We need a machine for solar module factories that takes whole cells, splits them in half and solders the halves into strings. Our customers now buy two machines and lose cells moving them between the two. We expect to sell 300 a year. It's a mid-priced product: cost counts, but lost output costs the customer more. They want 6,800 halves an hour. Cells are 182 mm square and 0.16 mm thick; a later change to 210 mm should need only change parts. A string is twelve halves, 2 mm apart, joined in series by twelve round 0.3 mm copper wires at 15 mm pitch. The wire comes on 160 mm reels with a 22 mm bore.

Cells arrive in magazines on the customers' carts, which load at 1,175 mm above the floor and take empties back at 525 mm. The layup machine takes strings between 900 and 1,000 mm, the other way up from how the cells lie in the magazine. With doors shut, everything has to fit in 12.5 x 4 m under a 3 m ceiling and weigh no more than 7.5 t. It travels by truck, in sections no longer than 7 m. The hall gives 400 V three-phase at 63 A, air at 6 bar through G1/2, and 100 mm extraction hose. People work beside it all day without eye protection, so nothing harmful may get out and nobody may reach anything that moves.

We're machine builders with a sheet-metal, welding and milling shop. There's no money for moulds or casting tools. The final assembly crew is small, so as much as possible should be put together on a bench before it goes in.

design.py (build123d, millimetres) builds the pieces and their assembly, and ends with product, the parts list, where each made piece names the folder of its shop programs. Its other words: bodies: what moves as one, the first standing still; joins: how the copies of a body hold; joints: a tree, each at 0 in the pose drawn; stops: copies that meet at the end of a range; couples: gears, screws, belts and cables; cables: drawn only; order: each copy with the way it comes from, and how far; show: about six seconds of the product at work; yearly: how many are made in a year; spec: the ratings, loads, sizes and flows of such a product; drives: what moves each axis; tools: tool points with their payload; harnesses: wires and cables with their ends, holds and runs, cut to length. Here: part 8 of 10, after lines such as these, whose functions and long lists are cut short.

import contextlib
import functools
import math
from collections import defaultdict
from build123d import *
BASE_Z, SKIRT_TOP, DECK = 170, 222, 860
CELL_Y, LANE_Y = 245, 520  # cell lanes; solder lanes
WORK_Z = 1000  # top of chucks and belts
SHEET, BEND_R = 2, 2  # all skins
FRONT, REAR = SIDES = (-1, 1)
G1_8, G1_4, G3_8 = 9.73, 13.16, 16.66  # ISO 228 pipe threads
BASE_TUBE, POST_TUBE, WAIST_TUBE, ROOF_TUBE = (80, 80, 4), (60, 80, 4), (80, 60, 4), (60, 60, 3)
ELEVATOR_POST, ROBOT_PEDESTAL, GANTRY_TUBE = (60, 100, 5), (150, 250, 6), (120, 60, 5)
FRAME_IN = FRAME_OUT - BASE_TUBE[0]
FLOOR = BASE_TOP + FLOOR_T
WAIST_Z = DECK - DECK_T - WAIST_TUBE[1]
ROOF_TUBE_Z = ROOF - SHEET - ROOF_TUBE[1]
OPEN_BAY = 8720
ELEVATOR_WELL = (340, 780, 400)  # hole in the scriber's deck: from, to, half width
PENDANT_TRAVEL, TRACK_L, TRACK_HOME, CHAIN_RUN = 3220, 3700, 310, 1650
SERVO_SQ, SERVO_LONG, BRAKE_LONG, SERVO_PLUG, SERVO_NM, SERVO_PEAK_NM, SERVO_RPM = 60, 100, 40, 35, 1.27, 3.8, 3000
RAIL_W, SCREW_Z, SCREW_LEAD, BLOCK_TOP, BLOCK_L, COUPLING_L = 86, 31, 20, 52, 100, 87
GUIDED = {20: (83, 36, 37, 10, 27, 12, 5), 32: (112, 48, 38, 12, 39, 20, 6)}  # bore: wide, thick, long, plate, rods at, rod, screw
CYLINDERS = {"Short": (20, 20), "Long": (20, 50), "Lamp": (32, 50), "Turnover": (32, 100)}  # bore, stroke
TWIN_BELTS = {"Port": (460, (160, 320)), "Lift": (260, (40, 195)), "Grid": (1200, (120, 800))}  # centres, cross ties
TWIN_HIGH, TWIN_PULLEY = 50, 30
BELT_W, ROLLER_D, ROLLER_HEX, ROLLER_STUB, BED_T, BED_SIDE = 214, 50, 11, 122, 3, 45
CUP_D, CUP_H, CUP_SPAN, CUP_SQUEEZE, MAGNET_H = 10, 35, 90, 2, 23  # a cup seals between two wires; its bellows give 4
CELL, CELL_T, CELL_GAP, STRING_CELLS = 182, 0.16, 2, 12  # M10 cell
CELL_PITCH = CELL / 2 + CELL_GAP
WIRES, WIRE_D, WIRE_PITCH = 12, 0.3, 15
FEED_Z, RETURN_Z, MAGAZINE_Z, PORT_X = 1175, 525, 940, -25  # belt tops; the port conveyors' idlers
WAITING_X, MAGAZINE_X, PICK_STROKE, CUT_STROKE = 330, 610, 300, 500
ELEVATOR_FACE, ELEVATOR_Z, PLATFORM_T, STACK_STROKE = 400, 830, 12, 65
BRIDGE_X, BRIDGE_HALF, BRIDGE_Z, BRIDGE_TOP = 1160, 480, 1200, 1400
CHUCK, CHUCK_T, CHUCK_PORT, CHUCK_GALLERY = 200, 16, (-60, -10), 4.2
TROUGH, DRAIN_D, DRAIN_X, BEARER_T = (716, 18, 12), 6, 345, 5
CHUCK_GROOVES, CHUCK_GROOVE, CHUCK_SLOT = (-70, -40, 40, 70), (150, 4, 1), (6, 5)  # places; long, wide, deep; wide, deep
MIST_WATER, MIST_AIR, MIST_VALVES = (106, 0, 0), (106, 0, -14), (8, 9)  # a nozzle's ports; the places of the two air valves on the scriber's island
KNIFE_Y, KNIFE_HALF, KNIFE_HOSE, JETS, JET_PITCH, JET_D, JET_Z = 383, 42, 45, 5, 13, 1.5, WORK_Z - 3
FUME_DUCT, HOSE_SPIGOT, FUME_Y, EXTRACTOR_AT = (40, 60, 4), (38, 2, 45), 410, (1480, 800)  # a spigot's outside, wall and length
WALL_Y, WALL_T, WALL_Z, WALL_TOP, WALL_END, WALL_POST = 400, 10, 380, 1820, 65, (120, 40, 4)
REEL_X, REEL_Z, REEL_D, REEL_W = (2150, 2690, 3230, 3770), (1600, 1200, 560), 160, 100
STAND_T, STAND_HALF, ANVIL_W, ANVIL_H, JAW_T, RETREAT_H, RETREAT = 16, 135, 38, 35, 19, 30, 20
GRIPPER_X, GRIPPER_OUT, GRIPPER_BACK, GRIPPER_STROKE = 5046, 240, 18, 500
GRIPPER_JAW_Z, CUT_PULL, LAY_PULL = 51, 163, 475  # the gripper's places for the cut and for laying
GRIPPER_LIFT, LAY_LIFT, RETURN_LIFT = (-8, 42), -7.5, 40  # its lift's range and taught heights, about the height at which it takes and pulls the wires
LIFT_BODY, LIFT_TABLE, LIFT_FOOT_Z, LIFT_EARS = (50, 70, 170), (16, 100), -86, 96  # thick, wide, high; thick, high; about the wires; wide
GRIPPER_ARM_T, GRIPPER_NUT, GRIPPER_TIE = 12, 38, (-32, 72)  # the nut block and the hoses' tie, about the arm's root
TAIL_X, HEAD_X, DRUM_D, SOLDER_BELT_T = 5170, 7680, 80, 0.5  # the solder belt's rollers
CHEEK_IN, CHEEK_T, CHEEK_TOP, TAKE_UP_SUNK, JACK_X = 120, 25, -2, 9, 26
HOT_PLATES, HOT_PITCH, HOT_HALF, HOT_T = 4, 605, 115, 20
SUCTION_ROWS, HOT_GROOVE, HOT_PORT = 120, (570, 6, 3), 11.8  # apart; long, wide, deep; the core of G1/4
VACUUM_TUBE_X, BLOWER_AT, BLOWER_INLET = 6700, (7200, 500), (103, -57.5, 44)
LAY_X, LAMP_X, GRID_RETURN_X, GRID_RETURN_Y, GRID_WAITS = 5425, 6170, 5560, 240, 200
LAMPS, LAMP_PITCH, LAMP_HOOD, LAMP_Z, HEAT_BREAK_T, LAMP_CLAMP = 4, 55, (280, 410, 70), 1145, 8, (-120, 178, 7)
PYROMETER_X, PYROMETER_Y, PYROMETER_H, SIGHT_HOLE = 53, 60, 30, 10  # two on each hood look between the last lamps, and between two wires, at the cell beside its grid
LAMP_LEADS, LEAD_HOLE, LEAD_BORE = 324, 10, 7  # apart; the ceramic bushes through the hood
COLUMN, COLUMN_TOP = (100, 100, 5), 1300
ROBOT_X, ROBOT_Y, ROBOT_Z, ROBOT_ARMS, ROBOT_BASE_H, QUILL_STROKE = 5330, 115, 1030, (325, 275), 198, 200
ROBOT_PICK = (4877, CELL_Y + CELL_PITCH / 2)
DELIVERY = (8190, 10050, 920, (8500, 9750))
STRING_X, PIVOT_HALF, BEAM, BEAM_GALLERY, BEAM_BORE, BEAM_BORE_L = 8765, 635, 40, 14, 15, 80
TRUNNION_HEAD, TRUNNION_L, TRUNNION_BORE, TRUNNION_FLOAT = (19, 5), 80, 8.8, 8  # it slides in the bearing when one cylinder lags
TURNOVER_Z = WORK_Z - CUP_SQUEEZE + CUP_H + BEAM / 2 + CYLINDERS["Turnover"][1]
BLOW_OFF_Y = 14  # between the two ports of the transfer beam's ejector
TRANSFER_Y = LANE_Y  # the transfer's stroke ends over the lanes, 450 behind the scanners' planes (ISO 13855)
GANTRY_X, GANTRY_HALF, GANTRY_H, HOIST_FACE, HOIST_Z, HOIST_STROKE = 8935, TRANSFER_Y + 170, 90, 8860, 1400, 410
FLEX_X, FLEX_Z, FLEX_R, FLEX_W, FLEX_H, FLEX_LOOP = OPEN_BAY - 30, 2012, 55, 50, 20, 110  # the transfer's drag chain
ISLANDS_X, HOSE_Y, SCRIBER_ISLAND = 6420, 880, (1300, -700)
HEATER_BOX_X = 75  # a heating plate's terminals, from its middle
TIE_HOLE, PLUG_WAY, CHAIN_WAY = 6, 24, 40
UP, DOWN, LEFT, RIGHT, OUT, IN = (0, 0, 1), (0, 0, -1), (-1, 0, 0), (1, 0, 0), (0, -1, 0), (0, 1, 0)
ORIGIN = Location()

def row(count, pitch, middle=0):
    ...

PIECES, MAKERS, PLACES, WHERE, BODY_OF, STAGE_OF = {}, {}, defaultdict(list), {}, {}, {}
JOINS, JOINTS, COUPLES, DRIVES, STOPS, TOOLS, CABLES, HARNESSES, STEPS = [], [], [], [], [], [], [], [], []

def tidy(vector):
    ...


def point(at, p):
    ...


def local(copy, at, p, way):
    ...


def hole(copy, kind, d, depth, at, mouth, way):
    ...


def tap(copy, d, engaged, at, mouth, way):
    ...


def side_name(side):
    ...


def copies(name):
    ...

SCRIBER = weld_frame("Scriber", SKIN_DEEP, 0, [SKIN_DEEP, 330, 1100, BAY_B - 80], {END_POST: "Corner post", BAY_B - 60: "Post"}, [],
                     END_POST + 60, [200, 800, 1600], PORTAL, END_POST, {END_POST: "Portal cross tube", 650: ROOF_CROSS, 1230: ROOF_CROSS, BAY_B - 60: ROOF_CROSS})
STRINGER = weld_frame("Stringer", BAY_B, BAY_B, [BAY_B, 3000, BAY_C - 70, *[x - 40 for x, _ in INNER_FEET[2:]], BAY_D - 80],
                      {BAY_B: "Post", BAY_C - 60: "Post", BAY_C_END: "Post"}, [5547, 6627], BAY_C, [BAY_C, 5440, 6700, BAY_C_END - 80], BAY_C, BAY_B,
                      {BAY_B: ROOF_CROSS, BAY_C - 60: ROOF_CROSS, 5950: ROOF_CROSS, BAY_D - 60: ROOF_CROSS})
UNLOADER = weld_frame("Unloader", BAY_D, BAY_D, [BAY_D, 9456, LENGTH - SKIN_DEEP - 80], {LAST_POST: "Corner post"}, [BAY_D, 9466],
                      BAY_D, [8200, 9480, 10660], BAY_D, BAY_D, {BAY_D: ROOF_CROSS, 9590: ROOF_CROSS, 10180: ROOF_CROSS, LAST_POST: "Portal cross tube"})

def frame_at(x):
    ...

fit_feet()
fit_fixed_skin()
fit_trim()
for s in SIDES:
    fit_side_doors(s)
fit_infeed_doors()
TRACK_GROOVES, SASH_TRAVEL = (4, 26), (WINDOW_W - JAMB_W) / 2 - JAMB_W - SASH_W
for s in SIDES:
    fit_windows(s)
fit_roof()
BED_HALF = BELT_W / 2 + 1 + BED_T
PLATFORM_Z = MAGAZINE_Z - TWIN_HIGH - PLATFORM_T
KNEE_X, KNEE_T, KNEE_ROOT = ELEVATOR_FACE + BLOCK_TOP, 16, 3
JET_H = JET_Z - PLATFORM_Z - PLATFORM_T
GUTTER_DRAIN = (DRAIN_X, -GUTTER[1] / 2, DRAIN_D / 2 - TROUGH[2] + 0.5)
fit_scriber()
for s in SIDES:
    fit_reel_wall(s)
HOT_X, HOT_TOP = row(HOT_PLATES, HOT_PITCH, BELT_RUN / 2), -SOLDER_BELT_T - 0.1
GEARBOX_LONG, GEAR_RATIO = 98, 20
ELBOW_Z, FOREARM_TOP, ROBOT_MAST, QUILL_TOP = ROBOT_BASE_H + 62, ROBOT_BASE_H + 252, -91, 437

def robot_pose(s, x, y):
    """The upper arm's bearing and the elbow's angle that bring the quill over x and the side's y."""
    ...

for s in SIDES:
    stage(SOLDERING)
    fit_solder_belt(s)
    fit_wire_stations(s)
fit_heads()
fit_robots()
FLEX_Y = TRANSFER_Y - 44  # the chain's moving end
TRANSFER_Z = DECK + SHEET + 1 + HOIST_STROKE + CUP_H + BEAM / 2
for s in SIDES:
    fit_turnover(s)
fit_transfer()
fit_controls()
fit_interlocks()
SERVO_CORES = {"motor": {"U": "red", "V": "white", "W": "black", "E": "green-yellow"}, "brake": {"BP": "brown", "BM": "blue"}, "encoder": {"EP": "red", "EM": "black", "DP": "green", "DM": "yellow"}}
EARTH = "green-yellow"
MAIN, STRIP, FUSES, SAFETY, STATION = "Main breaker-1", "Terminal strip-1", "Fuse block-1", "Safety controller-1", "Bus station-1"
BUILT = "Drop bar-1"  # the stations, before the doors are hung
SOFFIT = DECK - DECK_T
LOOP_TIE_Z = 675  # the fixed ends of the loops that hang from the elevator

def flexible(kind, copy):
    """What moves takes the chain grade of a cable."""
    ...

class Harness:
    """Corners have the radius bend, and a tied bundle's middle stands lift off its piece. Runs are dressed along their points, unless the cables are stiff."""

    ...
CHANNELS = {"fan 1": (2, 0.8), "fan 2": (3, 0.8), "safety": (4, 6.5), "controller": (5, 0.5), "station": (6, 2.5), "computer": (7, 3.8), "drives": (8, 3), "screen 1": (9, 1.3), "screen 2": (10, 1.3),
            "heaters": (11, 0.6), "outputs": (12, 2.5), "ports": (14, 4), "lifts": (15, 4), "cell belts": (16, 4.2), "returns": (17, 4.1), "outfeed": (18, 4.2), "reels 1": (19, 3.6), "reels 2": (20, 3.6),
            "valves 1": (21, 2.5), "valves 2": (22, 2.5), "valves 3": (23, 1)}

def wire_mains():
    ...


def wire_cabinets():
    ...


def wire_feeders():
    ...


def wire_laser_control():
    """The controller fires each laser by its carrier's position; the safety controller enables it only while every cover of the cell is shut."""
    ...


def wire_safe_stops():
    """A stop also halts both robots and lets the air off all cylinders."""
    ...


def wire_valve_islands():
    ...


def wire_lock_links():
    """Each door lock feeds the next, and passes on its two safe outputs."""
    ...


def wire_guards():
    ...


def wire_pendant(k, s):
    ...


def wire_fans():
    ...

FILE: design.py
def wire_servos():
    def axis(h, column, copy, flange=0, brake=False):
        """A motor's plug with its cables."""
        key = h.end(f"motor{column}", copy, "solder", (flange + SERVO_LONG + BRAKE_LONG * brake - SERVO_PLUG, SERVO_SQ / 2 + 9, 0), IN, **h.when(copy))
        for what, kind, d, amps in [("motor", "4x0.5 cable", 5.6, 2.8), ("encoder", "4x0.25 screened cable", 5.2, 0.1)] + [("brake", "2x0.34 cable", 4, 0.3)] * brake:
            h.cable(flexible(kind, copy), d, "drive", key, [("PE", f"{column}E", pin, colour, 0) if pin == "E" else (f"{copy} {pin}", f"{column}{pin}", pin, colour, amps) for pin, colour in SERVO_CORES[what].items()])
        return key

    def from_drive(k, name):
        h = Harness(f"{name} servos", 36, 6.5, stiff="hoist" in name)
        pins = {f"{column}{pin}": (24 * (column - 2), -180, -64 + 7 * n) for column in (1, 3) for n, pin in enumerate(pin for cores in SERVO_CORES.values() for pin in cores)}
        return h, h.to_floor(h.pins("drive", f"Servo drive-{k}", "ferrule", OUT, pins, 4), h.ahead("drive", 70))

    def on_deck(h, *motor):
        key = axis(h, *motor)
        x, y, z = h.ahead(key)
        beside = [(u - 50, y + 60, z + 10) for u in frame_at(x)["bearer"] if u < x < u + WAIST_TUBE[0]]
        return h.from_deck(key, (x, y, z), *beside)

    h, drive_end = from_drive(1, "Elevator and picker")
    key, x, y = axis(h, 1, "Elevator servo-1", brake=True), ELEVATOR_FACE - 22, -ELEVATOR_POST[1] / 2
    down_post = [key, h.ahead(key, 50), (x, y - h.lift, 1280), *[h.tie("Elevator post-1", (x, y, z), OUT, UP, ELEVATOR_POST[2]) for z in (1200, 800, 400)], (x, y - h.lift, FLOOR + h.lift)]
    h.in_trays(-14, drive_end, [*down_post, h.on_floor(560, y - h.lift, RIGHT), h.in_tray(830, -14)], on_deck(h, 3, "Carrier servo-3"))
    for k, name, lane, motors, flange in ((2, "Carrier", 4, ("Carrier servo-1", "Carrier servo-2"), 0), (3, "Gripper", -48, ("Carrier servo-4", "Carrier servo-5"), 0),
                                          (4, "Solder belt", -14, ("Belt servo-1", "Belt servo-2"), GEARBOX_LONG)):
        h, drive_end = from_drive(k, name)
        h.in_trays(lane, drive_end, *[on_deck(h, column, motor, flange) for column, motor in zip((1, 3), motors)])

    h, drive_end = from_drive(5, "Transfer and hoist")
    key, inner = axis(h, 1, "Gantry servo-1", 75), FRAME_IN - h.lift
    y, z = FRAME_IN + 30, ROOF_TUBE_Z - h.lift
    rear = [key, h.ahead(key, 60), (GANTRY_X + 30, 860, z), h.tie("Gantry tube-1", (GANTRY_X + 30, 940, ROOF_TUBE_Z), DOWN, IN, GANTRY_TUBE[2]), (GANTRY_X + 30, y, z),
            h.tie(UNLOADER["top"][REAR], (GANTRY_X - 40, y, ROOF_TUBE_Z), DOWN, RIGHT, ROOF_TUBE[2]), (FLEX_X + 60, y, ROOF_TUBE_Z - h.lift), (FLEX_X + 60, inner - 6, 2000), (FLEX_X, inner, 1900)]
    fixed, moving = transfer_chain(h, 10)
    key = axis(h, 3, "Hoist servo-1", brake=True)
    x, y, z = h.ahead(key, 40)
    h.run(moving, h.at[moving] - Vector(0, 45, 0), (x - 56, FLEX_Y - 45, z + 20), (x - 76, y, z + 10), (x, y, z), key)
    h.in_trays(4, drive_end, down_bay_post(h, REAR, *rear), along_trough(h, fixed))


def transfer_chain(h, across):
    return h.in_chain("Transfer chain-1", "Chain trough-1", "Transfer driver-1", across, TRANSFER_Y + 35, FLEX_LOOP, FLEX_R, FLEX_H, 3)


def down_bay_post(h, s, *items):
    return h.from_deck(*items, *h.on_post(UNLOADER["post"][OPEN_BAY, s], (1800, 1420, 1040)), (FLEX_X, s * (FRAME_IN - 24), DECK + 40))


def along_trough(h, fixed):
    """From the transfer's chain along its trough, and down the front post."""
    x, z, y = h.at[fixed].X, FLEX_Z + h.lift, 60 - FRAME_IN
    hole("Chain trough-1", "clear", 44, 3, ORIGIN, (FLEX_X, y, FLEX_Z), DOWN)
    ties = [h.tie("Chain trough-1", (x, v, FLEX_Z), UP, IN, 3) for v in (-400, -800)]
    return down_bay_post(h, FRONT, fixed, *ties, (x, y, z + 30), (x, y, z - 60), (FLEX_X, h.lift - FRAME_IN, 1870))


def under_platform(h, key, x, lane):
    """From an air knife or a stack eye down through the elevator's platform at x, to a tie under it."""
    _, y, z = h.at[key]
    tie = h.tie("Elevator platform-1", (lane, math.copysign(CELL_Y + 20, y), PLATFORM_Z), DOWN, IN, PLATFORM_T, 3)
    return [key, *[(x, y, z)] * (x != h.at[key].X), (x, y, PLATFORM_Z - 45), tie]


def wire_belts():
    def twin(h, kind, k, column):
        key = h.small_motor(h.end(f"{kind.lower()}{k}", f"{kind} conveyor-{k}", "M8 5", (TWIN_BELTS[kind][0] - 42, 0, -24), LEFT), column, 1, switch=True)
        return [key, h.ahead(key, 26)]

    def roller(h, k, column):
        stator = f"Motor roller stator-{k}"
        key = h.small_motor(h.end(f"roller{k}", stator, "M8 4", (0, ROLLER_STUB, 0), IN, **h.when(stator)), column, 2.1)
        return h.from_deck(key, h.ahead(key, 30))

    def from_station(name, lift, columns, stiff=False):
        h = Harness(name, 25, lift, stiff=stiff)
        return h, h.to_floor(h.terminals("io", STATION, DOWN, columns, "P M A B Q"))

    h, station = from_station("Stringer belts", 5.5, range(28, 32))
    h.in_trays(44, station, roller(h, 1, 28), roller(h, 2, 29), *[h.from_deck(*twin(h, "Grid", k, 29 + k)) for k in (1, 2)])
    h, station = from_station("Unloader belts", 5.5, range(32, 35))
    h.in_trays(24, station, *[roller(h, k, column) for k, column in ((3, 33), (4, 34), (5, 32))])

    # A riser behind the elevator's post feeds the four ports, and the platform through a hanging loop
    h, station = from_station("Magazine drives", 9, range(17, 26), stiff=True)
    post, platform, face, half, wall = "Elevator post-1", "Elevator platform-1", ELEVATOR_FACE - ELEVATOR_POST[0], ELEVATOR_POST[1] / 2, ELEVATOR_POST[2]
    x, edge = face - h.lift, WHERE["Feed trestle-1"].position.X + 100
    low, middle, high = h.tie(post, (face, 0, 370), LEFT, UP, wall), h.tie(post, (face, 0, 700), LEFT, UP, wall), h.tie(post, (face, 0, 1020), LEFT, UP, wall, 5)
    h.in_trays(24, station, [middle, low, (x, 0, FLOOR + 10), (x, 70, FLOOR + 10), h.on_floor(500, 70, RIGHT), h.on_floor(760, 24, RIGHT)])
    h.deck_hole(face - 22, 0)
    h.run(middle, (face - 22, 0, DECK - 60), (face - 22, 0, DECK + 50), high)
    fixed, moving = h.tie(post, (face + 26, half, LOOP_TIE_Z), IN, UP, wall, 7), h.tie("Elevator knee-1", (KNEE_X + 16, 68, ELEVATOR_Z - 25), RIGHT, UP, 16, 7)
    h.run(middle, (x - 8, 10, LOOP_TIE_Z + 130), h.at[fixed] + Vector(-22, 22, 130), fixed)
    h.run(fixed, *[(h.at[key].X, h.at[key].Y, 480) for key in (fixed, moving)], moving, bend=55, cover="spiral")
    z = PLATFORM_Z - 12
    fork = h.tie(platform, (MAGAZINE_X - 50, 68, PLATFORM_Z), DOWN, RIGHT, PLATFORM_T, 7)
    h.run(moving, (h.at[moving].X, 68, z), fork)
    for k, s in enumerate(SIDES, 1):
        for number, top, table, riser in ((2 * k - 1, RETURN_Z, "Return trestle-1", low), (2 * k, FEED_Z, "Feed trestle-1", high)):
            drop, level = twin(h, "Port", number, 17 + number), top - TWIN_HIGH - 26
            h.run(*drop, (drop[1].X, s * CELL_Y, level), h.tie(table, (edge, s * 120, level), RIGHT, IN, 3, 3), (face - 12, 0, level), riser)
        tie, y = h.tie(platform, (MAGAZINE_X + 32, s * 108, PLATFORM_Z), DOWN, IN, PLATFORM_T, 5), s * CELL_Y
        h.run(*twin(h, "Lift", k, 21 + k), (MAGAZINE_X + 32, y, z - 20), (MAGAZINE_X + 32, s * 160, z + 6), tie, (MAGAZINE_X + 32, 68, z + 4), fork)
        hole(platform, "clear", 20, PLATFORM_T, ORIGIN, (MAGAZINE_X + 32, y, PLATFORM_Z), UP)
        key = h.small_motor(h.end(f"stack{k}", f"Stack lift-{k}", "M8 4", (21, 0, -128), RIGHT, keyed="labels"), 23 + k, 1)
        h.run(key, h.ahead(key, 30), (MAGAZINE_X + 40, s * 180, z), tie)
        key = h.end(f"eye{k}", f"Stack eye-{k}", "lead", (4, 0, -12), DOWN)
        h.cable("3x0.14 chain cable", 3, "io", key, zip(("+24V station", "0V", f"stack top {k}"), ("17P", "17M", "17" + "AB"[k - 1]), "134", ("brown", "blue", "black"), (0.03, 0.03, 0.01)))
        h.run(*under_platform(h, key, h.at[key].X, MAGAZINE_X - 58), (MAGAZINE_X - 58, s * 180, z + 6), (MAGAZINE_X + 32, s * 160, z + 6), tie)


def wire_reels(k, s):
    wall, board, y = f"Reel wall-{k}", f"Reel board-{k}", s * WALL_Y
    for tier, z in enumerate(REEL_Z):
        h, ref = Harness(f"{side_name(s).capitalize()} reels, row {tier + 1}", 18, 5, board), f"J{tier + 1}"
        drops = [h.board_plug(ref, board)]
        if z < WORK_Z:
            drops[0] += [h.tie(wall, (h.at[ref].X, y, v), (0, -s, 0), UP, WALL_T, 6) for v in (1060, 700)]
        for n in range(len(REEL_X)):
            reel = tier * len(REEL_X) + n + 1
            number, pins = (k - 1) * WIRES + reel, [f"{5 * n + pin}" for pin in range(1, 6)]
            motor, dancer = h.end(f"motor{reel}", f"Reel motor-{number}", "lead", (0, WALL_T + 10, -35), DOWN), h.end(f"dancer{reel}", f"Tensioner-{number}", "M8 3", (0, WALL_T + 4, 0), IN)
            drops += [[motor], [dancer, h.ahead(dancer, 30), h.at[dancer] + Vector(0, s * 29, -120)]]
            h.cable("2x0.34 cable", 4, ref, motor, zip(("+24V", f"M{reel}"), pins, "12", ("brown", "blue"), (0.6, 0.6)))
            h.cable("3x0.14 cable", 3.4, ref, dancer, zip(("+5V", f"D{reel}", "GND"), pins[2:], "143", ("brown", "black", "blue"), [0.01] * 3))
        h.trunk(y - s * h.lift, z - 90, *drops, fork=lambda x: h.tie(wall, (x, y, z - 90), (0, -s, 0), RIGHT, WALL_T))

    h = Harness(f"{side_name(s).capitalize()} reel supply", 32, 5, BUILT)
    drop, column = h.board_plug("J4", board), 10 + 2 * k
    x = h.at["J4"].X
    ties = [h.tie(wall, (x, y, z), (0, -s, 0), UP, WALL_T) for z in (1060, 700, 405)]
    drop += [*ties[:2], (x, y - s * 20, 480), ties[2], (x, y - s * h.lift, FLOOR + h.lift)]
    h.in_trays(s * 134, drop, h.from_fuses(f"reels {k}"), h.to_floor(h.terminals("plc", "Controller-1", DOWN, (column,), "A B")))
    channel, amps = CHANNELS[f"reels {k}"]
    h.cable("2x0.75 cable", 5.4, "xf", "J4", [(f"+24V reels {k}>+24V IN", f"{channel}P", "1", "brown", amps), ("0V>GND", f"{channel}M", "2", "blue", amps)])
    h.cable("2x0.25 screened cable", 4.6, "plc", "J4", [(f"BUS {line}", f"{column}{line}", pin, colour, 0.05) for line, pin, colour in zip("AB", "34", ("white", "brown"))])


def from_zones(h, k, zones, poles, middle):
    """The outputs on a heater controller's front: a row for each zone."""
    pins = {f"{zone}{pole}": (x, -150, z) for zone, z in zip(zones, row(len(zones), 16, 45)) for pole, x in zip(poles, row(5, 9, middle))}
    return h.to_floor(h.pins("zones", f"Heater controller-{k}", "ferrule", OUT, pins, 5), h.ahead("zones", 75), aside=-105 - middle)


def wire_heaters(k, s):
    h, poles = Harness(f"{side_name(s).capitalize()} heating plates", 28, 9), ("L", "N", "PE", "KP", "KM")
    drops = [from_zones(h, k, range(1, 6), poles, -56)]
    for zone, copy in enumerate([f"Dryer plate-{k}", *[f"Plate heater-{4 * k - 3 + n}" for n in range(4)]], 1):
        key, amps = f"heater{zone}", 5.2 if zone > 1 else 1.7
        h.pins(key, copy, "ferrule", (0, -s, 0), {pole: (x, -s * 15, -30 if zone > 1 else -18) for pole, x in zip(poles, row(5, 8, HEATER_BOX_X))}, 4, **h.when(copy))
        h.cable("3x0.75 PTFE cable", 5, "zones", key, zip((f"lane {k} zone {zone}", "N", "PE"), [f"{zone}{pole}" for pole in poles], poles, ("brown", "blue", EARTH), (amps, amps, 0)))
        h.cable("2x0.25 PTFE cable", 3.5, "zones", key, [(f"lane {k} type K {zone} {pole}", f"{zone}{pole}", pole, colour, 0) for pole, colour in zip(poles[3:], ("green", "white"))])
        x, _, z = h.at[key]
        if zone > 1:  # through the cheek's window
            h.deck_hole(x, s * 340)
            drops.append([key, (x, s * 340, z - 24), (x, s * 340, SOFFIT - 45), (x, s * 240, SOFFIT - 6), h.under_deck(x, s * 205, lift=6), (x, s * 160, SOFFIT - 6)])
        else:
            hole(f"Cell bed-{k}", "clear", 16, BED_T, ORIGIN, (x, s * (CELL_Y - BED_HALF), z), (0, s, 0))
            drops.append([key, (x, s * 80, z)])
    h.in_trays(s * 80, *drops)


def wire_lamps(k, s):
    h, hood, y = Harness(f"{side_name(s).capitalize()} lamp head", 42, 7, stiff=True), f"Lamp hood-{k}", s * LANE_Y
    x, face, z = LAMP_X + LAMP_CLAMP[0], WHERE["Head column-1"].position.X, LAMP_Z + h.lift
    fixed, moving = h.tie("Head column-1", (face, s * 25, DECK + 170), LEFT, UP, COLUMN[2]), h.hold((x, y - s * LAMP_CLAMP[1], z), IN, by=f"Lamp cable clip-{2 * k - 1}")
    h.deck_hole(face - 16, s * 25)
    h.in_trays(s * 25, from_zones(h, k, range(6, 10), ("L", "N", "PE", "P", "M"), 56), [fixed, (face - 16, s * 25, SOFFIT)])
    h.run(fixed, (face - h.lift, s * 25, LAMP_Z + 55), (x, y - s * 260, z), moving, bend=120)
    h.run(moving, h.loose_end("jacket", "strip", (x, y - s * 130, z), along=(0, s, 0), body=BODY_OF[hood]))

    # PTFE wires go on over the hood to both caps of each lamp, to the earth stud and to the fan
    h.bend, h.stiff, cores = 10, False, []
    drops = {v: [["jacket", (x, y + s * v * 90, z)]] for v in SIDES}

    def feed(net, pin, end, colour, amps):
        cores.append((net, pin, pin, colour, amps))
        h.wire(net, f"jacket.{pin}", end, f"0.75 mm2 {colour} PTFE", amps)
    for zone in range(6, 10):
        lamp = f"Infrared lamp-{LAMPS * k - 9 + zone}"
        for v, pole, net, colour in zip(SIDES, "LN", (f"lane {k} zone {zone}", "N"), ("brown", "blue")):
            key = h.end(f"lamp{zone}{pole}", lamp, "screw", (0, s * v * LAMP_LEADS / 2, 4.5), UP, **h.when(lamp))
            hole(hood, "clear", LEAD_HOLE, SHEET, WHERE[lamp], (0, s * v * LAMP_LEADS / 2, 50), DOWN)
            drops[v].append([key, (*tuple(h.at[key])[:2], z)])
            feed(net, f"{zone}{pole}", f"{key}.1", colour, 4.3)
    stud, fan = h.end("stud", f"Earth stud-{k}", "ring M8", (0, 0, 8), LEFT, UP), h.end("fan", f"Lamp fan-{k}", "lead", (25, -s * 40, h.lift), (0, -s, 0))
    feed("PE", "6PE", "stud.1", EARTH, 0)
    feed("+24V heaters", "6P", "fan.1", "red", 0.2)
    feed("0V", "6M", "fan.2", "white", 0.2)
    h.cable("12x0.75 silicone chain cable", 10.2, "zones", "jacket", cores)
    for v, key in zip(SIDES, (fan, stud)):
        h.trunk(y + s * v * 90, z, *drops[v], [key], body=BODY_OF[hood])
    for run in h.runs:
        run.update({"cover": "white sleeve"} if "dressed" in run else {})


def wire_pyrometers(k, s):
    """Both leads leave the hood through a clip, and reach the column in a loop under the yoke."""
    h, column, limit = Harness(f"{side_name(s).capitalize()} pyrometers", 40, 5, stiff=True), 6 + k, 8 + 3 * k
    x, y, z, face = LAMP_X + PYROMETER_X, s * LANE_Y, LAMP_Z + LAMP_CLAMP[2], WHERE["Head column-1"].position.X + COLUMN[0]
    fixed, moving = h.tie("Head column-1", (face, s * 25, DECK + 170), RIGHT, UP, COLUMN[2]), h.hold((x, y - s * LAMP_CLAMP[1], z), IN, by=f"Lamp cable clip-{2 * k}")
    h.deck_hole(face + 16, s * 25)
    h.in_trays(s * 12, h.to_floor(h.terminals("safe", SAFETY, DOWN, (limit,), "P M B")), h.to_floor(h.terminals("io", STATION, DOWN, (column,), "P M A B")), [fixed, (face + 16, s * 25, SOFFIT)])
    h.run(fixed, (face + h.lift, s * 25, DECK + 220), (x, s * 60, z), moving, bend=100)
    control, cut_out = (h.end(key, f"Pyrometer-{2 * k - 1 + n}", "lead", (0, 0, PYROMETER_H), UP, **h.when(f"Pyrometer-{2 * k - 1 + n}")) for n, key in enumerate(("control", "limit")))
    for key in (control, cut_out):
        h.run(moving, (x, y - s * 135, z), (x, y - s * 135, h.ahead(key, 50).Z), h.ahead(key, 50), key)
    kind = "4x0.14 screened silicone chain cable"
    h.cable(kind, 5, "io", control, zip(("+24V station", "0V", f"lane {k} joint KP", f"lane {k} joint KM"), [f"{column}{level}" for level in "PMAB"], "1324", ("brown", "blue", "green", "white"), (0.02, 0.02, 0, 0)))
    h.cable(kind, 5, "safe", cut_out, zip(("+24V guards", "0V", f"lane {k} under limit"), [f"{limit}{level}" for level in "PMB"], "135", ("brown", "blue", "black"), (0.02, 0.02, 0.01)))


def wire_cameras(k, s):
    def camera(number):
        h = Harness(f"Camera cable {number}", 30, 5)
        a, b = h.end("computer", "Vision computer-1", "RJ45", (18 * number - 138, -120, 0), OUT, keyed="labels"), h.end("camera", f"Camera-{number}", "RJ45", (100, 0, 30), UP)
        h.cable("Cat6", 5.8, a, b)
        return h, h.to_floor(a, h.ahead(a, 45)), [b, h.ahead(b, 40)]

    def down_column(h, x, items, heights):
        y, z = s * COLUMN[1] / 2, h.place(items[-1]).Z
        h.deck_hole(x, y + s * 16)
        return [*items, (x, y + s * h.lift, z), *[h.tie("Camera column-1", (x, y, v), (0, s, 0), UP, COLUMN[2]) for v in heights], (x, y + s * 16, DECK + 30), (x, y + s * 16, SOFFIT - 40)]
    column = WHERE["Camera column-1"].position.X
    h, computer, top = camera(k)
    h.in_trays(s * 30, computer, down_column(h, column + 30, top, (2030, 1710, 1390, 1080)))

    h, computer, top = camera(2 + k)
    x, portal = WHERE[f"Camera-{2 + k}"].position.X, f"Turnover portal-{k}"
    tie = h.tie(portal, (x, s * 440, 1270), LEFT, UP, STAND_T)
    h.in_trays(s * 30, computer, h.from_deck(*top, (x - h.lift, s * 440, top[1].Z), tie, (x - h.lift, s * 440, 1230), (x - 60, s * 345, 1130)))

    h, column = Harness(f"Ring light {k}", 25, 5), column + 70
    key, number = h.end("light", f"Ring light-{k}", "M8 3", (15, 0, -10), DOWN), 44 + k
    h.cable("2x0.5 cable", 5, "io", key, [(f"flash {k}", f"{number}Q", "1", "brown", 0.8), ("0V", f"{number}M", "3", "blue", 0.8)])
    h.in_trays(s * 38, h.to_floor(h.terminals("io", STATION, DOWN, (number,), "M Q")), down_column(h, column, [key, h.ahead(key, 30)], (1710, 1390, 1080)))


def wire_lasers(k, s):
    post, x, face = SCRIBER["laser"][k - 1], BRIDGE_X, s * (BRIDGE_HALF + 80)
    h = Harness(f"{side_name(s).capitalize()} laser fibres", 150, 7, stiff=True)
    low, high = [h.tie(post, (x, face, z), (0, s, 0), UP, POST_TUBE[2]) for z in (DECK + 140, 1360)]
    h.deck_hole(x, face + s * 24, CHAIN_WAY)
    fork = h.hold((x, face + s * 24, SOFFIT - 40), UP)
    h.run(fork, low, high)
    for name, source, port, head, mouth, by, kind, d in (("heating", "Heating laser", (130, s * 160, 135), "Heating head", (0, 0, 210), "SMA", "armoured fibre", 7),
                                                         ("notching", "Notching laser", (120, -s * 85, 95), "Notching head", (56, 0, 350), "SMA", "armoured fibre", 6),
                                                         ("scanner", "Notching laser", (90, -s * 85, 95), "Notching head", (56, -s * 36, 110), "M12 8", "scan head cable", 6)):
        a, b = h.end(f"{name} source", f"{source}-{k}", by, port, UP, keyed="labels"), h.end(f"{name} head", f"{head}-{k}", by, mouth, UP, keyed="labels")
        h.run(a, *[(h.at[key].X, h.at[key].Y, 660) for key in (a, fork) if name != "heating"], fork)
        h.run(high, *[(h.at[key].X, h.at[key].Y, 1760) for key in (high, b)], b)
        h.cable(kind, d, a, b)

    h, x = Harness(f"{side_name(s).capitalize()} mist hoses", 70, 4, stiff=True), x + POST_TUBE[0] / 2
    a, b = h.end("pump", "Water unit-1", "fitting", (55, s * 20, 320), UP), h.pins("nozzle", f"Mist nozzle-{k}", "fitting", RIGHT, {"W": MIST_WATER, "A": MIST_AIR})
    valve = h.pins("valve", "Valve island-3", "fitting", OUT, {"A": (row(16, 16)[MIST_VALVES[k - 1] - 1], -35, -31)}, 6)
    y, (u, v, _) = face - s * 40, h.at[a]
    h.deck_hole(x + 14, y)
    under = [(x + 14, -440, SOFFIT - h.lift), *[h.under_deck(x + 14, w) for w in row(4, 240)], (x + 14, y, 760)] if s == REAR else [(x + 14, y, 790)]
    way = [*under, (x + 14, y, DECK + 20), h.tie(post, (x, y, 1080), RIGHT, UP, POST_TUBE[2])]
    h.run(a, (u, v, 720), (x + 14, -560, 720), *way, (x + h.lift, y, h.at[b].Z), h.ahead(b, 110) + Vector(0, s * 140, 0), h.ahead(b, 110), b)
    h.run(valve, h.ahead(valve, 110), (x + 14, -560, h.ahead(valve, 110).Z), *(way[:2] if s == REAR else way))  # the air joins the water at the first tie
    h.cable("PU hose 4x2.5", 4, a, b, [("mist water", "1", "W", "white", 0)])
    h.cable("PU hose 4x2.5", 4, valve, b, [("mist air", "A", "A", "blue", 0)])

    h = Harness(f"{side_name(s).capitalize()} drain hose", 45, 4, stiff=True)  # it falls all the way from the gutter to the tank's filter
    a, b = h.port("gutter", f"Drip gutter-{k}", GUTTER_DRAIN, OUT, DRAIN_D), h.end("tank", "Water unit-1", "fitting", (20 + 30 * k, 78, 250), UP)
    x, y, z = h.ahead(a, 75)
    h.deck_hole(x, y)
    across = [(x, y, SOFFIT - 25), (1596, y - 150, SOFFIT - 30), h.tie(SCRIBER["bearer"][1600], (1600, -120, SOFFIT - 35), LEFT, IN, WAIST_TUBE[2]), (1596, -300, SOFFIT - 45)] if s == REAR else [(x, y, 740)]
    h.run(a, (x, y, z), *across, h.ahead(b, 120), b)
    h.cable("PU hose 8x6", 8, a, b)

def wire_robot(k, s):
    base, forearm, side = f"Robot base-{k}", f"Robot forearm-{k}", side_name(s).capitalize()
    h = Harness(f"{side} robot cable", 75, 6, BUILT, stiff=True)
    a, b = h.end("controller", f"Robot controller-{k}", "M23 19", (-100, -140, 30), OUT), h.end("base", base, "M23 19", (-55, -s * 68, 60), (0, -s, 0))
    x, y, _ = h.ahead(b, 90)
    h.deck_hole(x - 6, y, CHAIN_WAY)
    h.in_trays(100 + 12 * k, [a, h.on_floor(h.at[a].X, 260)], [b, h.ahead(b, 90), (x - 6, y, DECK + 30), h.tie(STRINGER["bearer"][5440], (5440 + WAIST_TUBE[0], y, WAIST_Z + 15), RIGHT, UP, WAIST_TUBE[2])])
    h.cable("robot cable, four motors and encoder bus", 12, a, b, amps=5)

    # The robot's own conduit arches from its base to its forearm
    h = Harness(f"{side} robot conduit", 150, after=BUILT, stiff=True)
    a, b = h.end("base", base, "lead", (ROBOT_MAST, 0, FOREARM_TOP), UP), h.end("forearm", forearm, "lead", (0, 0, FOREARM_TOP), UP)
    h.run(a, *[(h.at[key].X, h.at[key].Y, 1830) for key in (a, b)], b, bend=200)
    h.cable("robot cable, three motors and encoder bus", 8, a, b, amps=3)

    h = Harness(f"{side} robot quill hose", 60, after=BUILT, stiff=True)
    a, b = h.end("forearm", forearm, "fitting", (45, 0, FOREARM_TOP), UP), h.end("quill", f"Robot quill-{k}", "fitting", (0, 0, QUILL_TOP), UP)
    h.run(a, *[(h.at[key].X, h.at[key].Y, 1790) for key in (a, b)], b, bend=110)
    h.cable("PU hose 4x2.5", 4, a, b)


class Hoses(Harness):
    """Hoses from a valve island, which take its places in turn. The lead of an actuator's two reed switches runs with them to the place's inputs."""

    def __init__(self, name, island, places, lift=4):
        super().__init__(name, 40, lift, stiff=True)
        self.island, self.places, self.ports, self.inputs, self.beside = f"Valve island-{island}", iter(places), {}, {}, {}

    def consumer(self, key, copy, out, ports, d=4, bore=5, reeds=None):
        """A cylinder's two ports, or one for vacuum or a jet."""
        place = next(self.places)
        if bore == G1_8:
            self.port(key, copy, *ports, out, bore)
        else:
            self.pins(key, copy, "fitting", out, dict(zip("AB", ports)), bore, **self.when(copy))
        for port, z in list(zip("AB", (-31, -42)))[:len(ports)]:
            self.ports[f"{place}{port}"] = (row(16, 16)[place - 1], -35, z)
            self.cable({4: "PU hose 4x2.5", 6: "PU hose 6x4"}[d], d, "valves", key, [(f"{key} {port}", f"{place}{port}", port, "blue" if port == "A" else "black", 0)])
        if reeds:
            inputs = {f"{place}{pin}": (row(16, 16)[place - 1], -75, z) for pin, z in zip("PMXY", row(4, 5, -12))}
            self.inputs |= inputs
            self.beside[key] = self.end(f"{key}_reeds", copy, "lead", reeds, out, **self.when(copy))
            self.cable("4x0.14 chain cable", 3.4, "inputs", self.beside[key], zip(("+24V inputs", "0V", f"{key} in", f"{key} out"), inputs, "1342", ("brown", "blue", "black", "white"), [0.01] * 4))
        return key

    def run(self, *items, **more):
        super().run(*items, **more)
        stations = [k for k, item in enumerate(items) if isinstance(item, str)]
        for a, b in zip(stations, stations[1:]):
            if items[a] in self.beside or items[b] in self.beside:
                super().run(self.beside.get(items[a], items[a]), *items[a + 1:b], self.beside.get(items[b], items[b]), **more)

    def cylinder(self, key, copy, toward):
        """The ports M5 on the side of a guided cylinder that looks the way toward."""
        bore, stroke = CYLINDERS[copy.split()[0]]
        wide, _, long, plate_t, *_ = GUIDED[bore]
        side = round(local(copy, ORIGIN, (0, 0, 0), toward)[2][1])
        return self.consumer(key, copy, (0, side, 0), [(10, side * wide / 2, plate_t + 6 + z) for z in (long + stroke - 20, 20)], 4 if bore < 25 else 6,
                             reeds=(-4, side * wide / 2, plate_t + 6 + (long + stroke) / 2))

    def valves(self):
        """The island's end, once all consumers are listed."""
        self.pins("valves", self.island, "fitting", OUT, self.ports, 6)
        if self.inputs:
            self.beside["valves"] = self.pins("inputs", self.island, "ferrule", OUT, self.inputs, 3)
        return ["valves", self.ahead("valves", 130)]

    def together(self, key):
        """The breakout behind a fixed actuator, from where hoses and lead run as one."""
        if BODY_OF[self.ends[key]["on"]] != "frame":
            return key
        fork = self.hold(self.ahead(key, 80), self.ends[key]["out"])
        self.run(key, fork)
        return fork

    def down_to(self, key, tie):
        """From a consumer straight out over the trunk and down to a tie, which it enters along x."""
        (x, _, z), (_, y, low) = self.at[key], self.at[tie]
        self.run(self.together(key), (x, y, z), (x, y, low), tie, bend=100)


def pipe_lane(k, s):
    side, y, outward = side_name(s).capitalize(), s * HOSE_Y, (0, s, 0)
    h = Hoses(f"{side} wire station hoses", k, range(1, 8) if s == FRONT else range(16, 9, -1))
    lamp, jaw = h.cylinder("lamp", f"Lamp cylinder-{k}", outward), h.cylinder("jaw", f"Short cylinder-{3 * k + 1}", outward)
    link = h.end("link", f"Valve island-{k}", "M12 4", (s * 140, -35, -10), OUT, keyed="labels")
    lift = h.end("lift", f"Gripper lift-{k}", "lead", (30, s * LIFT_BODY[1] / 2, 50), outward, **h.when(f"Gripper lift-{k}"))
    h.cable("3x0.34 chain cable", 4.4, link, lift, zip(("+24V gripper lift", "0V", "gripper lift IO-Link"), "134", "134", ("brown", "blue", "black"), (1.5, 1.5, 0.01)))
    cutter, clamp = h.cylinder("cutter", f"Short cylinder-{3 * k}", outward), h.cylinder("clamp", f"Short cylinder-{3 * k - 1}", outward)
    retreat = h.consumer("retreat", f"Retreat slide-{k}", LEFT, [(-70, v, 7) for v in row(2, 16)], reeds=(-70, s * 22, 7))
    aside = y + s * 55
    ties = [h.on_deck(5950, y, lift=8), h.on_deck(5560, y, lift=7), h.on_deck(5130, aside, lift=6), h.on_deck(4900, aside)]
    start, top = h.valves()
    h.run(start, top, (6150, top.Y, top.Z), (6050, y, DECK + 8), ties[0], ties[1], (5450, y, DECK + 6), (5330, aside, DECK + 6), *ties[2:])
    h.run(link, h.ahead(link, 60), (6150, *tuple(h.ahead(link, 60))[1:]), (6050, y, DECK + 8), ties[0])
    h.run(h.together(lamp), h.ahead(lamp, 230), (h.at[lamp].X - 60, y, DECK + 60), ties[0])
    h.run(cutter, h.ahead(cutter, 200), h.at[ties[2]] - Vector(130, 0, 0), ties[2], bend=150)
    h.down_to(clamp, ties[3])
    x = h.ahead(retreat, 60).X
    h.run(retreat, h.ahead(retreat, 60), h.on_deck(x, s * 720, IN), (x, aside, DECK + 4), ties[3])
    fixed, moving = h.on_deck(GRIPPER_X + 230, y), h.tie(f"Gripper angle-{k}", (GRIPPER_X + GRIPPER_TIE[0], s * (LANE_Y + GRIPPER_OUT + GRIPPER_TIE[1]), DECK + BLOCK_TOP + 10), UP, RIGHT, 10)
    h.run(ties[1], fixed)
    h.run(fixed, *[(GRIPPER_X - 130, h.at[key].Y, h.at[key].Z) for key in (fixed, moving)], moving, bend=38, cover="spiral")
    x, v, z = h.at[moving]
    h.run(moving, (x + 70, v, z), (x + 70, v + s * 20, z + 60), h.ahead(lift, 60), lift)
    h.run(moving, (x + 100, v, z), (x + 100, v + s * 40, h.at[jaw].Z), h.ahead(jaw, 300), jaw, bend=70)

    h = Hoses(f"{side} unloading hoses", k, range(9, 17) if s == FRONT else range(8, 0, -1))
    cross, lift = h.consumer("cross", f"Rodless cylinder-{k}", outward, [(20, s * 240, z) for z in row(2, 16)], 6, reeds=(8, s * 240, 0)), h.cylinder("lift", f"Long cylinder-{k}", outward)
    shear, first, second = h.cylinder("shear", f"Short cylinder-{7 + k}", outward), *[h.cylinder(f"raise{n}", f"Turnover cylinder-{2 * k - 2 + n}", outward) for n in (1, 2)]
    turn = h.consumer("turn", f"Turnover actuator-{k}", LEFT, [(-70, 0, z) for z in row(2, 16)], reeds=(-70, s * 16, 0))
    vacuum = h.consumer("vacuum", f"Beam trunnion-{k}", LEFT, [(-TRUNNION_HEAD[1], 0, 0)], 6, G1_8)
    between = s * 722  # beside the outfeed belt
    ties = [h.on_deck(6950, y, lift=10), h.on_deck(7350, y, lift=9), h.on_deck(7670, y, lift=9), h.on_deck(7960, s * 840, lift=8), *[h.on_deck(x, between, lift=6) for x in (8420, 8830, 9240)]]
    start, top = h.valves()
    h.run(start, top, (6760, top.Y, top.Z), (6860, y, DECK + 10), *ties[:4], (8010, s * 840, DECK + 6), (8100, between, DECK + 6), *ties[4:])
    h.run(start, top + Vector(0, 0, 120), h.ahead(cross, 120), cross)
    h.run(start, top + Vector(0, 0, 330), (6740, y, 1360), h.ahead(lift, 220), lift, bend=120)
    h.down_to(shear, ties[2])
    for key, tie in ((first, ties[3]), (second, ties[-1])):
        h.down_to(key, tie)
    x, _, z = h.ahead(turn, 45)
    h.run(turn, h.ahead(turn, 45), (x, s * 700, z), (x + 50, s * 840, z - 60), (x + 50, s * 840, DECK + 8), ties[3], bend=80)
    x, _, z = h.ahead(vacuum, 130)
    h.run(vacuum, (x, s * LANE_Y, z), (x, between, DECK + 6), ties[-1], bend=110)


def pipe_air_knives():
    """Both hoses reach the platform through a hanging loop on the front of the elevator's post."""
    h, post, half = Hoses("Air knife hoses", 3, (15, 16)), "Elevator post-1", ELEVATOR_POST[1] / 2
    knives = [h.consumer(f"knife{k}", f"Air knife-{k}", LEFT, [(-KNIFE_HALF, 0, JET_H)], 6, G1_8) for k in (1, 2)]
    (start, top), x, z = h.valves(), ELEVATOR_WELL[0] - 110, SOFFIT - 110
    fixed, moving = h.tie(post, (ELEVATOR_FACE - 34, -half, LOOP_TIE_Z), OUT, UP, ELEVATOR_POST[2], 6), h.tie("Elevator knee-1", (KNEE_X + KNEE_T, -68, ELEVATOR_Z - 25), RIGHT, UP, KNEE_T, 6)
    ties = [h.under_deck(u, -860, RIGHT, 6) for u in (1080, 560)]
    h.run(start, top, (1280, -860, top.Z), ties[0], (900, -860, z), (740, -860, z), ties[1], (x + 130, -860, z), (x, -700, z), (x, -120, z), h.at[fixed] + Vector(0, -6, 90), fixed)
    h.run(fixed, *[(h.at[key].X, h.at[key].Y, 480) for key in (fixed, moving)], moving, bend=55, cover="spiral")
    fork = h.tie("Elevator platform-1", (MAGAZINE_X - 50, -68, PLATFORM_Z), DOWN, RIGHT, PLATFORM_T, 6)
    z = PLATFORM_Z - 8
    h.run(moving, (h.at[moving].X, -68, z), fork)
    for key in knives:
        h.run(*under_platform(h, key, h.ahead(key, KNIFE_HOSE).X, MAGAZINE_X - 34), (MAGAZINE_X - 34, math.copysign(180, h.at[key].Y), z), (MAGAZINE_X + 10, -68, z), fork)


def pipe_vacuum():
    """The blower draws on the vacuum cross tube, and this on each hot plate."""
    main, x_main = "Vacuum cross tube-1", VACUUM_TUBE_X + WAIST_TUBE[0] / 2
    h = Harness("Blower hose", 240, stiff=True)
    a, b = h.end("blower", "Vacuum blower-1", "fitting", BLOWER_INLET, RIGHT), h.end("tube", "Hose spigot-1", "fitting", (HOSE_SPIGOT[2], 0, 0), RIGHT)
    h.run(a, *[(h.ahead(a, 260).X, h.at[key].Y, h.at[key].Z) for key in (a, b)], b)
    h.cable("PU hose 44x38", 44, a, b)
    for k, s in enumerate(SIDES):
        h, y, low = Harness(f"{side_name(s).capitalize()} vacuum hoses", 42, 5, stiff=True), s * (LANE_Y + CHEEK_IN + CHEEK_T + 36), WAIST_Z - 60
        cheek = "Plain cheek-1" if s == FRONT else "Drive cheek-2"
        ports = {f"{n}": local(main, ORIGIN, (x_main, v, WAIST_Z), UP)[1] for n, v in enumerate(row(4, 22, y), 1)}
        start, ties = h.pins("tube", main, "fitting", DOWN, ports), [h.under_deck(x, y, RIGHT, lift) for x, lift in ((5950, 5), (6480, 9))]
        h.run(*ties, (x_main - 150, y, low), (x_main, y, low), start)
        for n, (aside, onward) in enumerate(((110, ties[:1]), (170, ties[1:]), (-130, [(x_main, y, low), start]), (-130, [(x_main, y, low), start])), 1):
            tap(main, G1_4, WAIST_TUBE[2], WHERE[main], ports[f"{n}"], UP)
            key = h.port(f"plate{n}", f"Hot plate-{HOT_PLATES * k + n}", (0, 0, -HOT_T), DOWN, G1_4)
            x, z = TAIL_X + HOT_X[n - 1], round(h.ahead(key, 38).Z)
            hole(cheek, "clear", 10, CHEEK_T, ORIGIN, (x, s * (LANE_Y + CHEEK_IN + CHEEK_T), z), (0, -s, 0))  # it grips the hose between the belt's strands
            h.deck_hole(x + aside, y)
            h.run(key, h.ahead(key, 46), h.hold((x, s * (LANE_Y + CHEEK_IN + CHEEK_T / 2), z), IN, by=cheek), (x, y, z), (x + aside, y, z - 20), (x + aside, y, low), *onward)
            h.cable("silicone hose 10x7", 10, start, key, [("vacuum 0.1 bar", f"{n}", "A", "red", 0)])


def pipe_fume():
    h = Harness("Fume hose", 190, stiff=True)
    a, b = h.end("duct", "Hose spigot-2", "fitting", (HOSE_SPIGOT[2], 0, 0), RIGHT), h.end("extractor", "Fume extractor-1", "fitting", (0, 0, 440), UP)
    h.deck_hole(*EXTRACTOR_AT, 60)
    h.run(a, *[(EXTRACTOR_AT[0], y, h.at[a].Z) for y in (FUME_Y, EXTRACTOR_AT[1])], b)
    h.cable("PU hose 44x38", 44, a, b)


def pipe_transfer():
    """Air for the transfer beam's ejector and for its blow-off: through the drag chain, and down to the hoist in a free bow."""
    h = Hoses("Transfer hoses", 1, (8,), 6)
    key = h.consumer("ejector", "Beam ejector-1", UP, [(0, y, 48) for y in (0, -BLOW_OFF_Y)], 6, 0)
    (start, top), (fixed, moving) = h.valves(), transfer_chain(h, -10)
    (x, y, z), (u, v, w) = h.at[moving], h.at[key]
    h.run(moving, (x, y - 80, z), (x - 380, y - 80, z - 110), (x - 380, v, w + 240), (u, v, w + 110), key, bend=150)
    h.in_trays(60, h.from_deck(start, top + Vector(0, 0, 40), top + Vector(0, -90, 40)), along_trough(h, fixed))


def pipe_robot(k, s):
    """Vacuum for the hand's cups. The robot carries it from its base to its forearm, and through its hollow quill."""
    h = Hoses(f"{side_name(s).capitalize()} robot hose", k, (7 if s == FRONT else 10,))
    key = h.consumer("robot", f"Robot base-{k}", (0, -s, 0), [(-15, -s * 68, 100)], 6)
    (start, top), (x, y, z) = h.valves(), h.ahead(key, 170)
    h.run(*h.from_deck(start, top, top + Vector(-60, s * 90, 0)), *[h.under_deck(u, s * 110, RIGHT) for u in (6230, 5960, 5690)], *h.from_deck(key, (x, y, z))[::-1])


def wire_magnets(k, s):
    side, cores = side_name(s).capitalize(), (("+24V magnets", "1", "brown"), ("0V", "3", "blue"))

    def magnet(h, number, socket, out):
        key = h.end(f"magnet{number}", f"Grid magnet-{number}", "lead", tidy(Vector(out) * 12 - Vector(0, 0, 8)), out)
        h.cable("2x0.25 chain cable", 3.5, socket, key, [(net, pin, pin, colour, 0.13) for net, pin, colour in cores])
        return key

    # The picker's pair hangs on an output of the valve island, by a free loop
    h, bar = Harness(f"{side} picker magnets", 30, 3, BUILT, stiff=True), f"Magnet bar-{k}"
    output = h.end("output", f"Valve island-{k}", "M8 3", (-s * 140, -35, 20), OUT)
    tie, (x, y, _) = h.tie(bar, point(WHERE[bar], (0, s * 72, 0)), UP, IN, 8), h.at[output]
    u, v, z = h.at[tie]
    h.run(output, (x, y, z + 260), (u + 60, y - s * 90, z + 300), (u, v + s * 110, z + 10), tie, bend=90)
    for number in (2 * k - 1, 2 * k):
        key = magnet(h, number, output, RIGHT)
        h.run(key, h.ahead(key, 45), (u + 57, v - s * 26, z + 8), (u, v - s * 26, z), tie)

    # On the robot's hand each magnet plugs into the tool flange
    for number, v in enumerate(SIDES, 3 + 2 * k):
        h, hand = Harness(f"Hand magnet {number - 4}", 16, after=BUILT, stiff=True), WHERE[f"Robot hand-{k}"]
        socket = h.end("flange", f"Robot flange-{k}", "M8 3", (0, v * 15, 25), (0, v, 0), keyed="labels")
        h.run(socket, *[point(hand, p) for p in ((0, v * 103, 25), (40, v * 103, -8))], magnet(h, number, socket, LEFT))


def pipe_scriber():
    h = Hoses("Scriber hoses", 3, range(1, 17))
    lift = h.cylinder("lift", "Short cylinder-1", LEFT)
    cups = [h.consumer(f"cups{k}", f"Cup spider-{k}", UP, [(0, 0, 8)], bore=0) for k in range(1, 5)]
    chucks = [h.consumer(f"chuck{k}", f"Cutting chuck-{k}", (0, s, 0), [(CHUCK_PORT[0], s * CHUCK / 2, CHUCK_PORT[1])], bore=0) for k, s in enumerate(SIDES, 1)]
    start, top = h.valves()
    x, ties = 960, []
    for y, consumer in ((-420, chucks[0]), (-125, lift), (420, chucks[1])):  # each loop rolls on the deck beside its slide
        ties.append(h.under_deck(x, y - (180 if consumer == lift else 110), lift=5))
        fixed = h.on_deck(x + 170, y, lift=2 if consumer in chucks else 5)
        h.deck_hole(x + 30, y, CHAIN_WAY)
        h.run(ties[-1], (x, y - 50, SOFFIT - 30), (x + 10, y, SOFFIT - 40), (x + 50, y, DECK + 40), fixed)
        if consumer in chucks:
            u, _, z = h.at[consumer]
            h.run(fixed, (x + 360, y, DECK + 2), (x + 360, y, z), (u, y, z), consumer, bend=60)
        else:
            moving = h.tie("Picker angle-1", (WHERE["Picker angle-1"].position.X, -90, DECK + BLOCK_TOP + 10), UP, RIGHT, 10, 5)
            h.run(fixed, *[(h.at[moving].X + 90, h.at[key].Y, h.at[key].Z) for key in (fixed, moving)], moving, bend=35, cover="spiral")
    h.run(start, top, (x, top.Y, top.Z + 60), (x, -600, SOFFIT - 8), *ties)
    u, v, z = h.at[moving]
    h.run(moving, (u - 100, v, z), h.ahead(lift, 60), lift)
    beam = WHERE["Walking beam-1"].position.Z + 20
    fork = h.tie("Walking beam-1", (u + 54, 0, beam), UP, RIGHT, 20)
    h.run(moving, (u - 130, v, z), (u - 130, -30, beam + 40), fork, bend=55)
    for way, pair in zip(SIDES, (cups[:2], cups[2:])):
        tie = h.tie("Walking beam-1", (u + way * 210, 0, beam), UP, RIGHT, 20)
        h.run(fork, *[(u + 110, 0, beam + 4), (u + 110, 0, beam + 60), (u - 60, 20, beam + 60)] * (way < 0), tie)
        for key in pair:
            x, y, z = h.ahead(key, 40)
            h.run(tie, (x - way * 90, 0, beam + 10), (x, y / 3, z), (x, y, z), key)


def tie_bundles(harness):
    """Cable ties go round every open run that carries three cables or more."""
    def way(a, b, back=None):
        if a == b:
            return []
        for run in harness["runs"]:
            ends = run["via"][0], run["via"][-1]
            if run is not back and a in ends and (rest := way(ends[ends[0] == a], b, run)) is not None:
                return [id(run), *rest]
    carried = [run for cable in harness["cables"] for run in way(cable["from"], cable["to"])]
    for run in harness["runs"]:
        if carried.count(id(run)) >= 3 and set(run) == {"via"}:
            run["cover"] = "ties"


wire_mains()
wire_cabinets()
wire_feeders()
wire_laser_control()
wire_safe_stops()
wire_valve_islands()
wire_guards()
wire_lock_links()
wire_fans()
wire_servos()
wire_belts()
pipe_scriber()
pipe_air_knives()
pipe_fume()
pipe_vacuum()
pipe_transfer()
for number, s in enumerate(SIDES, 1):
    wire_pendant(number, s)
    wire_reels(number, s)
    wire_heaters(number, s)
    wire_lamps(number, s)
    wire_pyrometers(number, s)
    wire_cameras(number, s)
    wire_lasers(number, s)
    wire_robot(number, s)
    wire_magnets(number, s)
    pipe_lane(number, s)
    pipe_robot(number, s)
for harness in HARNESSES:
    tie_bundles(harness)


# ---------------------------------------------------------------- The machine


def lanes(**moves):
    return {f"{side_name(s)} {name.replace('_', ' ')}": value for s in SIDES for name, value in moves.items()}


def robots_over_belt():
    """The swing from the cell belt to where the next half cell is laid."""
    moves = {}
    for s in SIDES:
        shoulder, elbow = (b - a for a, b in zip(robot_pose(s, *ROBOT_PICK), robot_pose(s, LAY_X - CELL_PITCH, LANE_Y)))
        moves |= {f"{side_name(s)} robot {what}": round(angle, 1) for what, angle in (("shoulder", shoulder), ("elbow", elbow), ("wrist", s * 90 - shoulder - elbow))}
    return moves


def pay_off(turn, swing):
    return lanes(**{f"{what}_{k + 1}": value for k in range(WIRES) for what, value in (("reel", turn), ("dancer", swing))})


def flow(of, bar, bore, inlet, outlet):
    """A passage between two mouths, each a copy and a point of it."""
    return {"of": of, "bar": bar, "bore": bore, "in": point(WHERE[inlet[0]], inlet[1]), "out": point(WHERE[outlet[0]], outlet[1])}


FLOWS = [flow("air", 2, 1.2, ("Air knife-1", (3 - KNIFE_HALF, 0, JET_H)), ("Air knife-1", (0, 8, JET_H))),
         flow("air", 0.6, 2.5, ("Cutting chuck-1", (CHUCK_PORT[0], CHUCK_GROOVES[-1], -4)), ("Cutting chuck-1", (CHUCK_PORT[0], 3 - CHUCK / 2, CHUCK_PORT[1]))),
         flow("air", 0.1, 2.5, ("Hot plate-1", (HOT_GROOVE[0] / 2 - 10, SUCTION_ROWS / 2, -1.5)), ("Hot plate-1", (0, 0, 3 - HOT_T))),
         flow("air", 0.05, 16, ("Fume duct-1", (FUME_DUCT[0] / 2, BRIDGE_HALF - CELL_Y + 15, 1)), ("Hose spigot-2", (HOSE_SPIGOT[2] - 3, 0, 0)))]
BELLOWS = CUP_SQUEEZE + CELL_T  # the end of a stroke, which the cups take up once their lips are on the cell
ONTO_TURNED_STRING = TURNOVER_Z - TRANSFER_Z + BEAM + 2 * CUP_H + 0.5
ONTO_DELIVERY = DELIVERY[2] - TRANSFER_Z + BEAM / 2 + CUP_H + 1
CYCLE = [
    # The front is opened for setting up; the clamps take the wires
    {"front pendant slide": PENDANT_TRAVEL, "front scriber door 1": 100, "front scriber door 3": 90, "front sash 1": SASH_TRAVEL, "front sash 3": SASH_TRAVEL, "front outfeed door": 115,
     **lanes(cutter_retreat=RETREAT, clamp=20)},
    # Cells pass under the lasers; a half cell, a grid and a string are picked up; the lamps solder
    {"front scriber door 2": 160, "front tall door 1": 90, "front tall door 4": 90, "picker": -PICK_STROKE,
     **lanes(carrier=CUT_STROKE, stack_lift=31, gripper=-GRIPPER_BACK, robot_quill=QUILL_STROKE, lamp_head=50, grid_picker_lift=50, turnover_lift=100 - BELLOWS)},
    {"front tall door 2": 160, "front tall door 3": 160, "picker lift": BELLOWS - 20, **lanes(gripper_jaw=20, clamp=0, robot_quill=0, grid_picker_lift=0, turnover_lift=0, shear=20)},
    # The grippers draw the wires to length, the robots swing over and the strings are turned
    {"picker lift": 0, "transfer": -LANE_Y - TRANSFER_Y, **lanes(gripper=CUT_PULL, cutter_retreat=0, grid_picker=LANE_Y - GRID_RETURN_Y, turnover=180, lamp_head=0, shear=0), **robots_over_belt(), **pay_off(220, 20)},
    {"picker": 0, "hoist": ONTO_TURNED_STRING, **lanes(carrier=0, stack_lift=0, cutter=20), **pay_off(440, 0)},
    # The cut wires are drawn along the guide and lowered onto the cell; the grid is on them before the jaws open
    {"picker lift": BELLOWS - 20, "hoist": 0, **lanes(gripper=LAY_PULL, cutter=0)},
    {"picker lift": 0, **lanes(gripper_lift=LAY_LIFT, robot_quill=QUILL_STROKE)},
    lanes(gripper=LAY_PULL + 6, gripper_jaw=0, robot_quill=0),
    # The string goes to the delivery belt, the magazines go down and the belts index
    {"transfer": -TRANSFER_Y, "elevator": RETURN_Z - MAGAZINE_Z, **lanes(gripper_lift=RETURN_LIFT, robot_shoulder=0, robot_elbow=0, robot_wrist=0, grid_picker=0)},
    {"hoist": ONTO_DELIVERY, "delivery belt": 720,
     **lanes(gripper=0, turnover=0, lift_belt=-540, return_belt=-540, feed_belt=540, solder_belt=133, grid_belt=-355, outfeed_belt=213, cell_belt=518)},
    lanes(gripper_lift=0),
]

if __name__ == "__main__":
    assembly = Compound(children=[
        *copies("Scriber base rail"),  # Scriber base rail
        *copies("Base cross tube"),  # Base cross tube
        *copies("Scriber floor"),  # Scriber floor
        *copies("Scriber sole bar"),  # Scriber sole bar
        *copies("Corner post"),  # Corner post
        *copies("Post"),  # Post
        *copies("Scriber waist rail"),  # Scriber waist rail
        *copies("Scriber cable tray"),  # Scriber cable tray
        *copies("Waist cross tube"),  # Waist cross tube
        *copies("Scriber deck"),  # Scriber deck
        *copies("Scriber roof rail"),  # Scriber roof rail
        *copies("Portal cross tube"),  # Portal cross tube
        *copies("Roof cross tube"),  # Roof cross tube
        *copies("Stringer base rail"),  # Stringer base rail
        *copies("Stringer floor"),  # Stringer floor
        *copies("Stringer sole bar"),  # Stringer sole bar
        *copies("Short post"),  # Short post
        *copies("Stringer waist rail"),  # Stringer waist rail
        *copies("Stringer cable tray"),  # Stringer cable tray
        *copies("Vacuum cross tube"),  # Vacuum cross tube
        *copies("Hose spigot"),  # Hose spigot
        *copies("Stringer deck"),  # Stringer deck
        *copies("Stringer roof rail"),  # Stringer roof rail
        *copies("Unloader base rail"),  # Unloader base rail
        *copies("Unloader floor"),  # Unloader floor
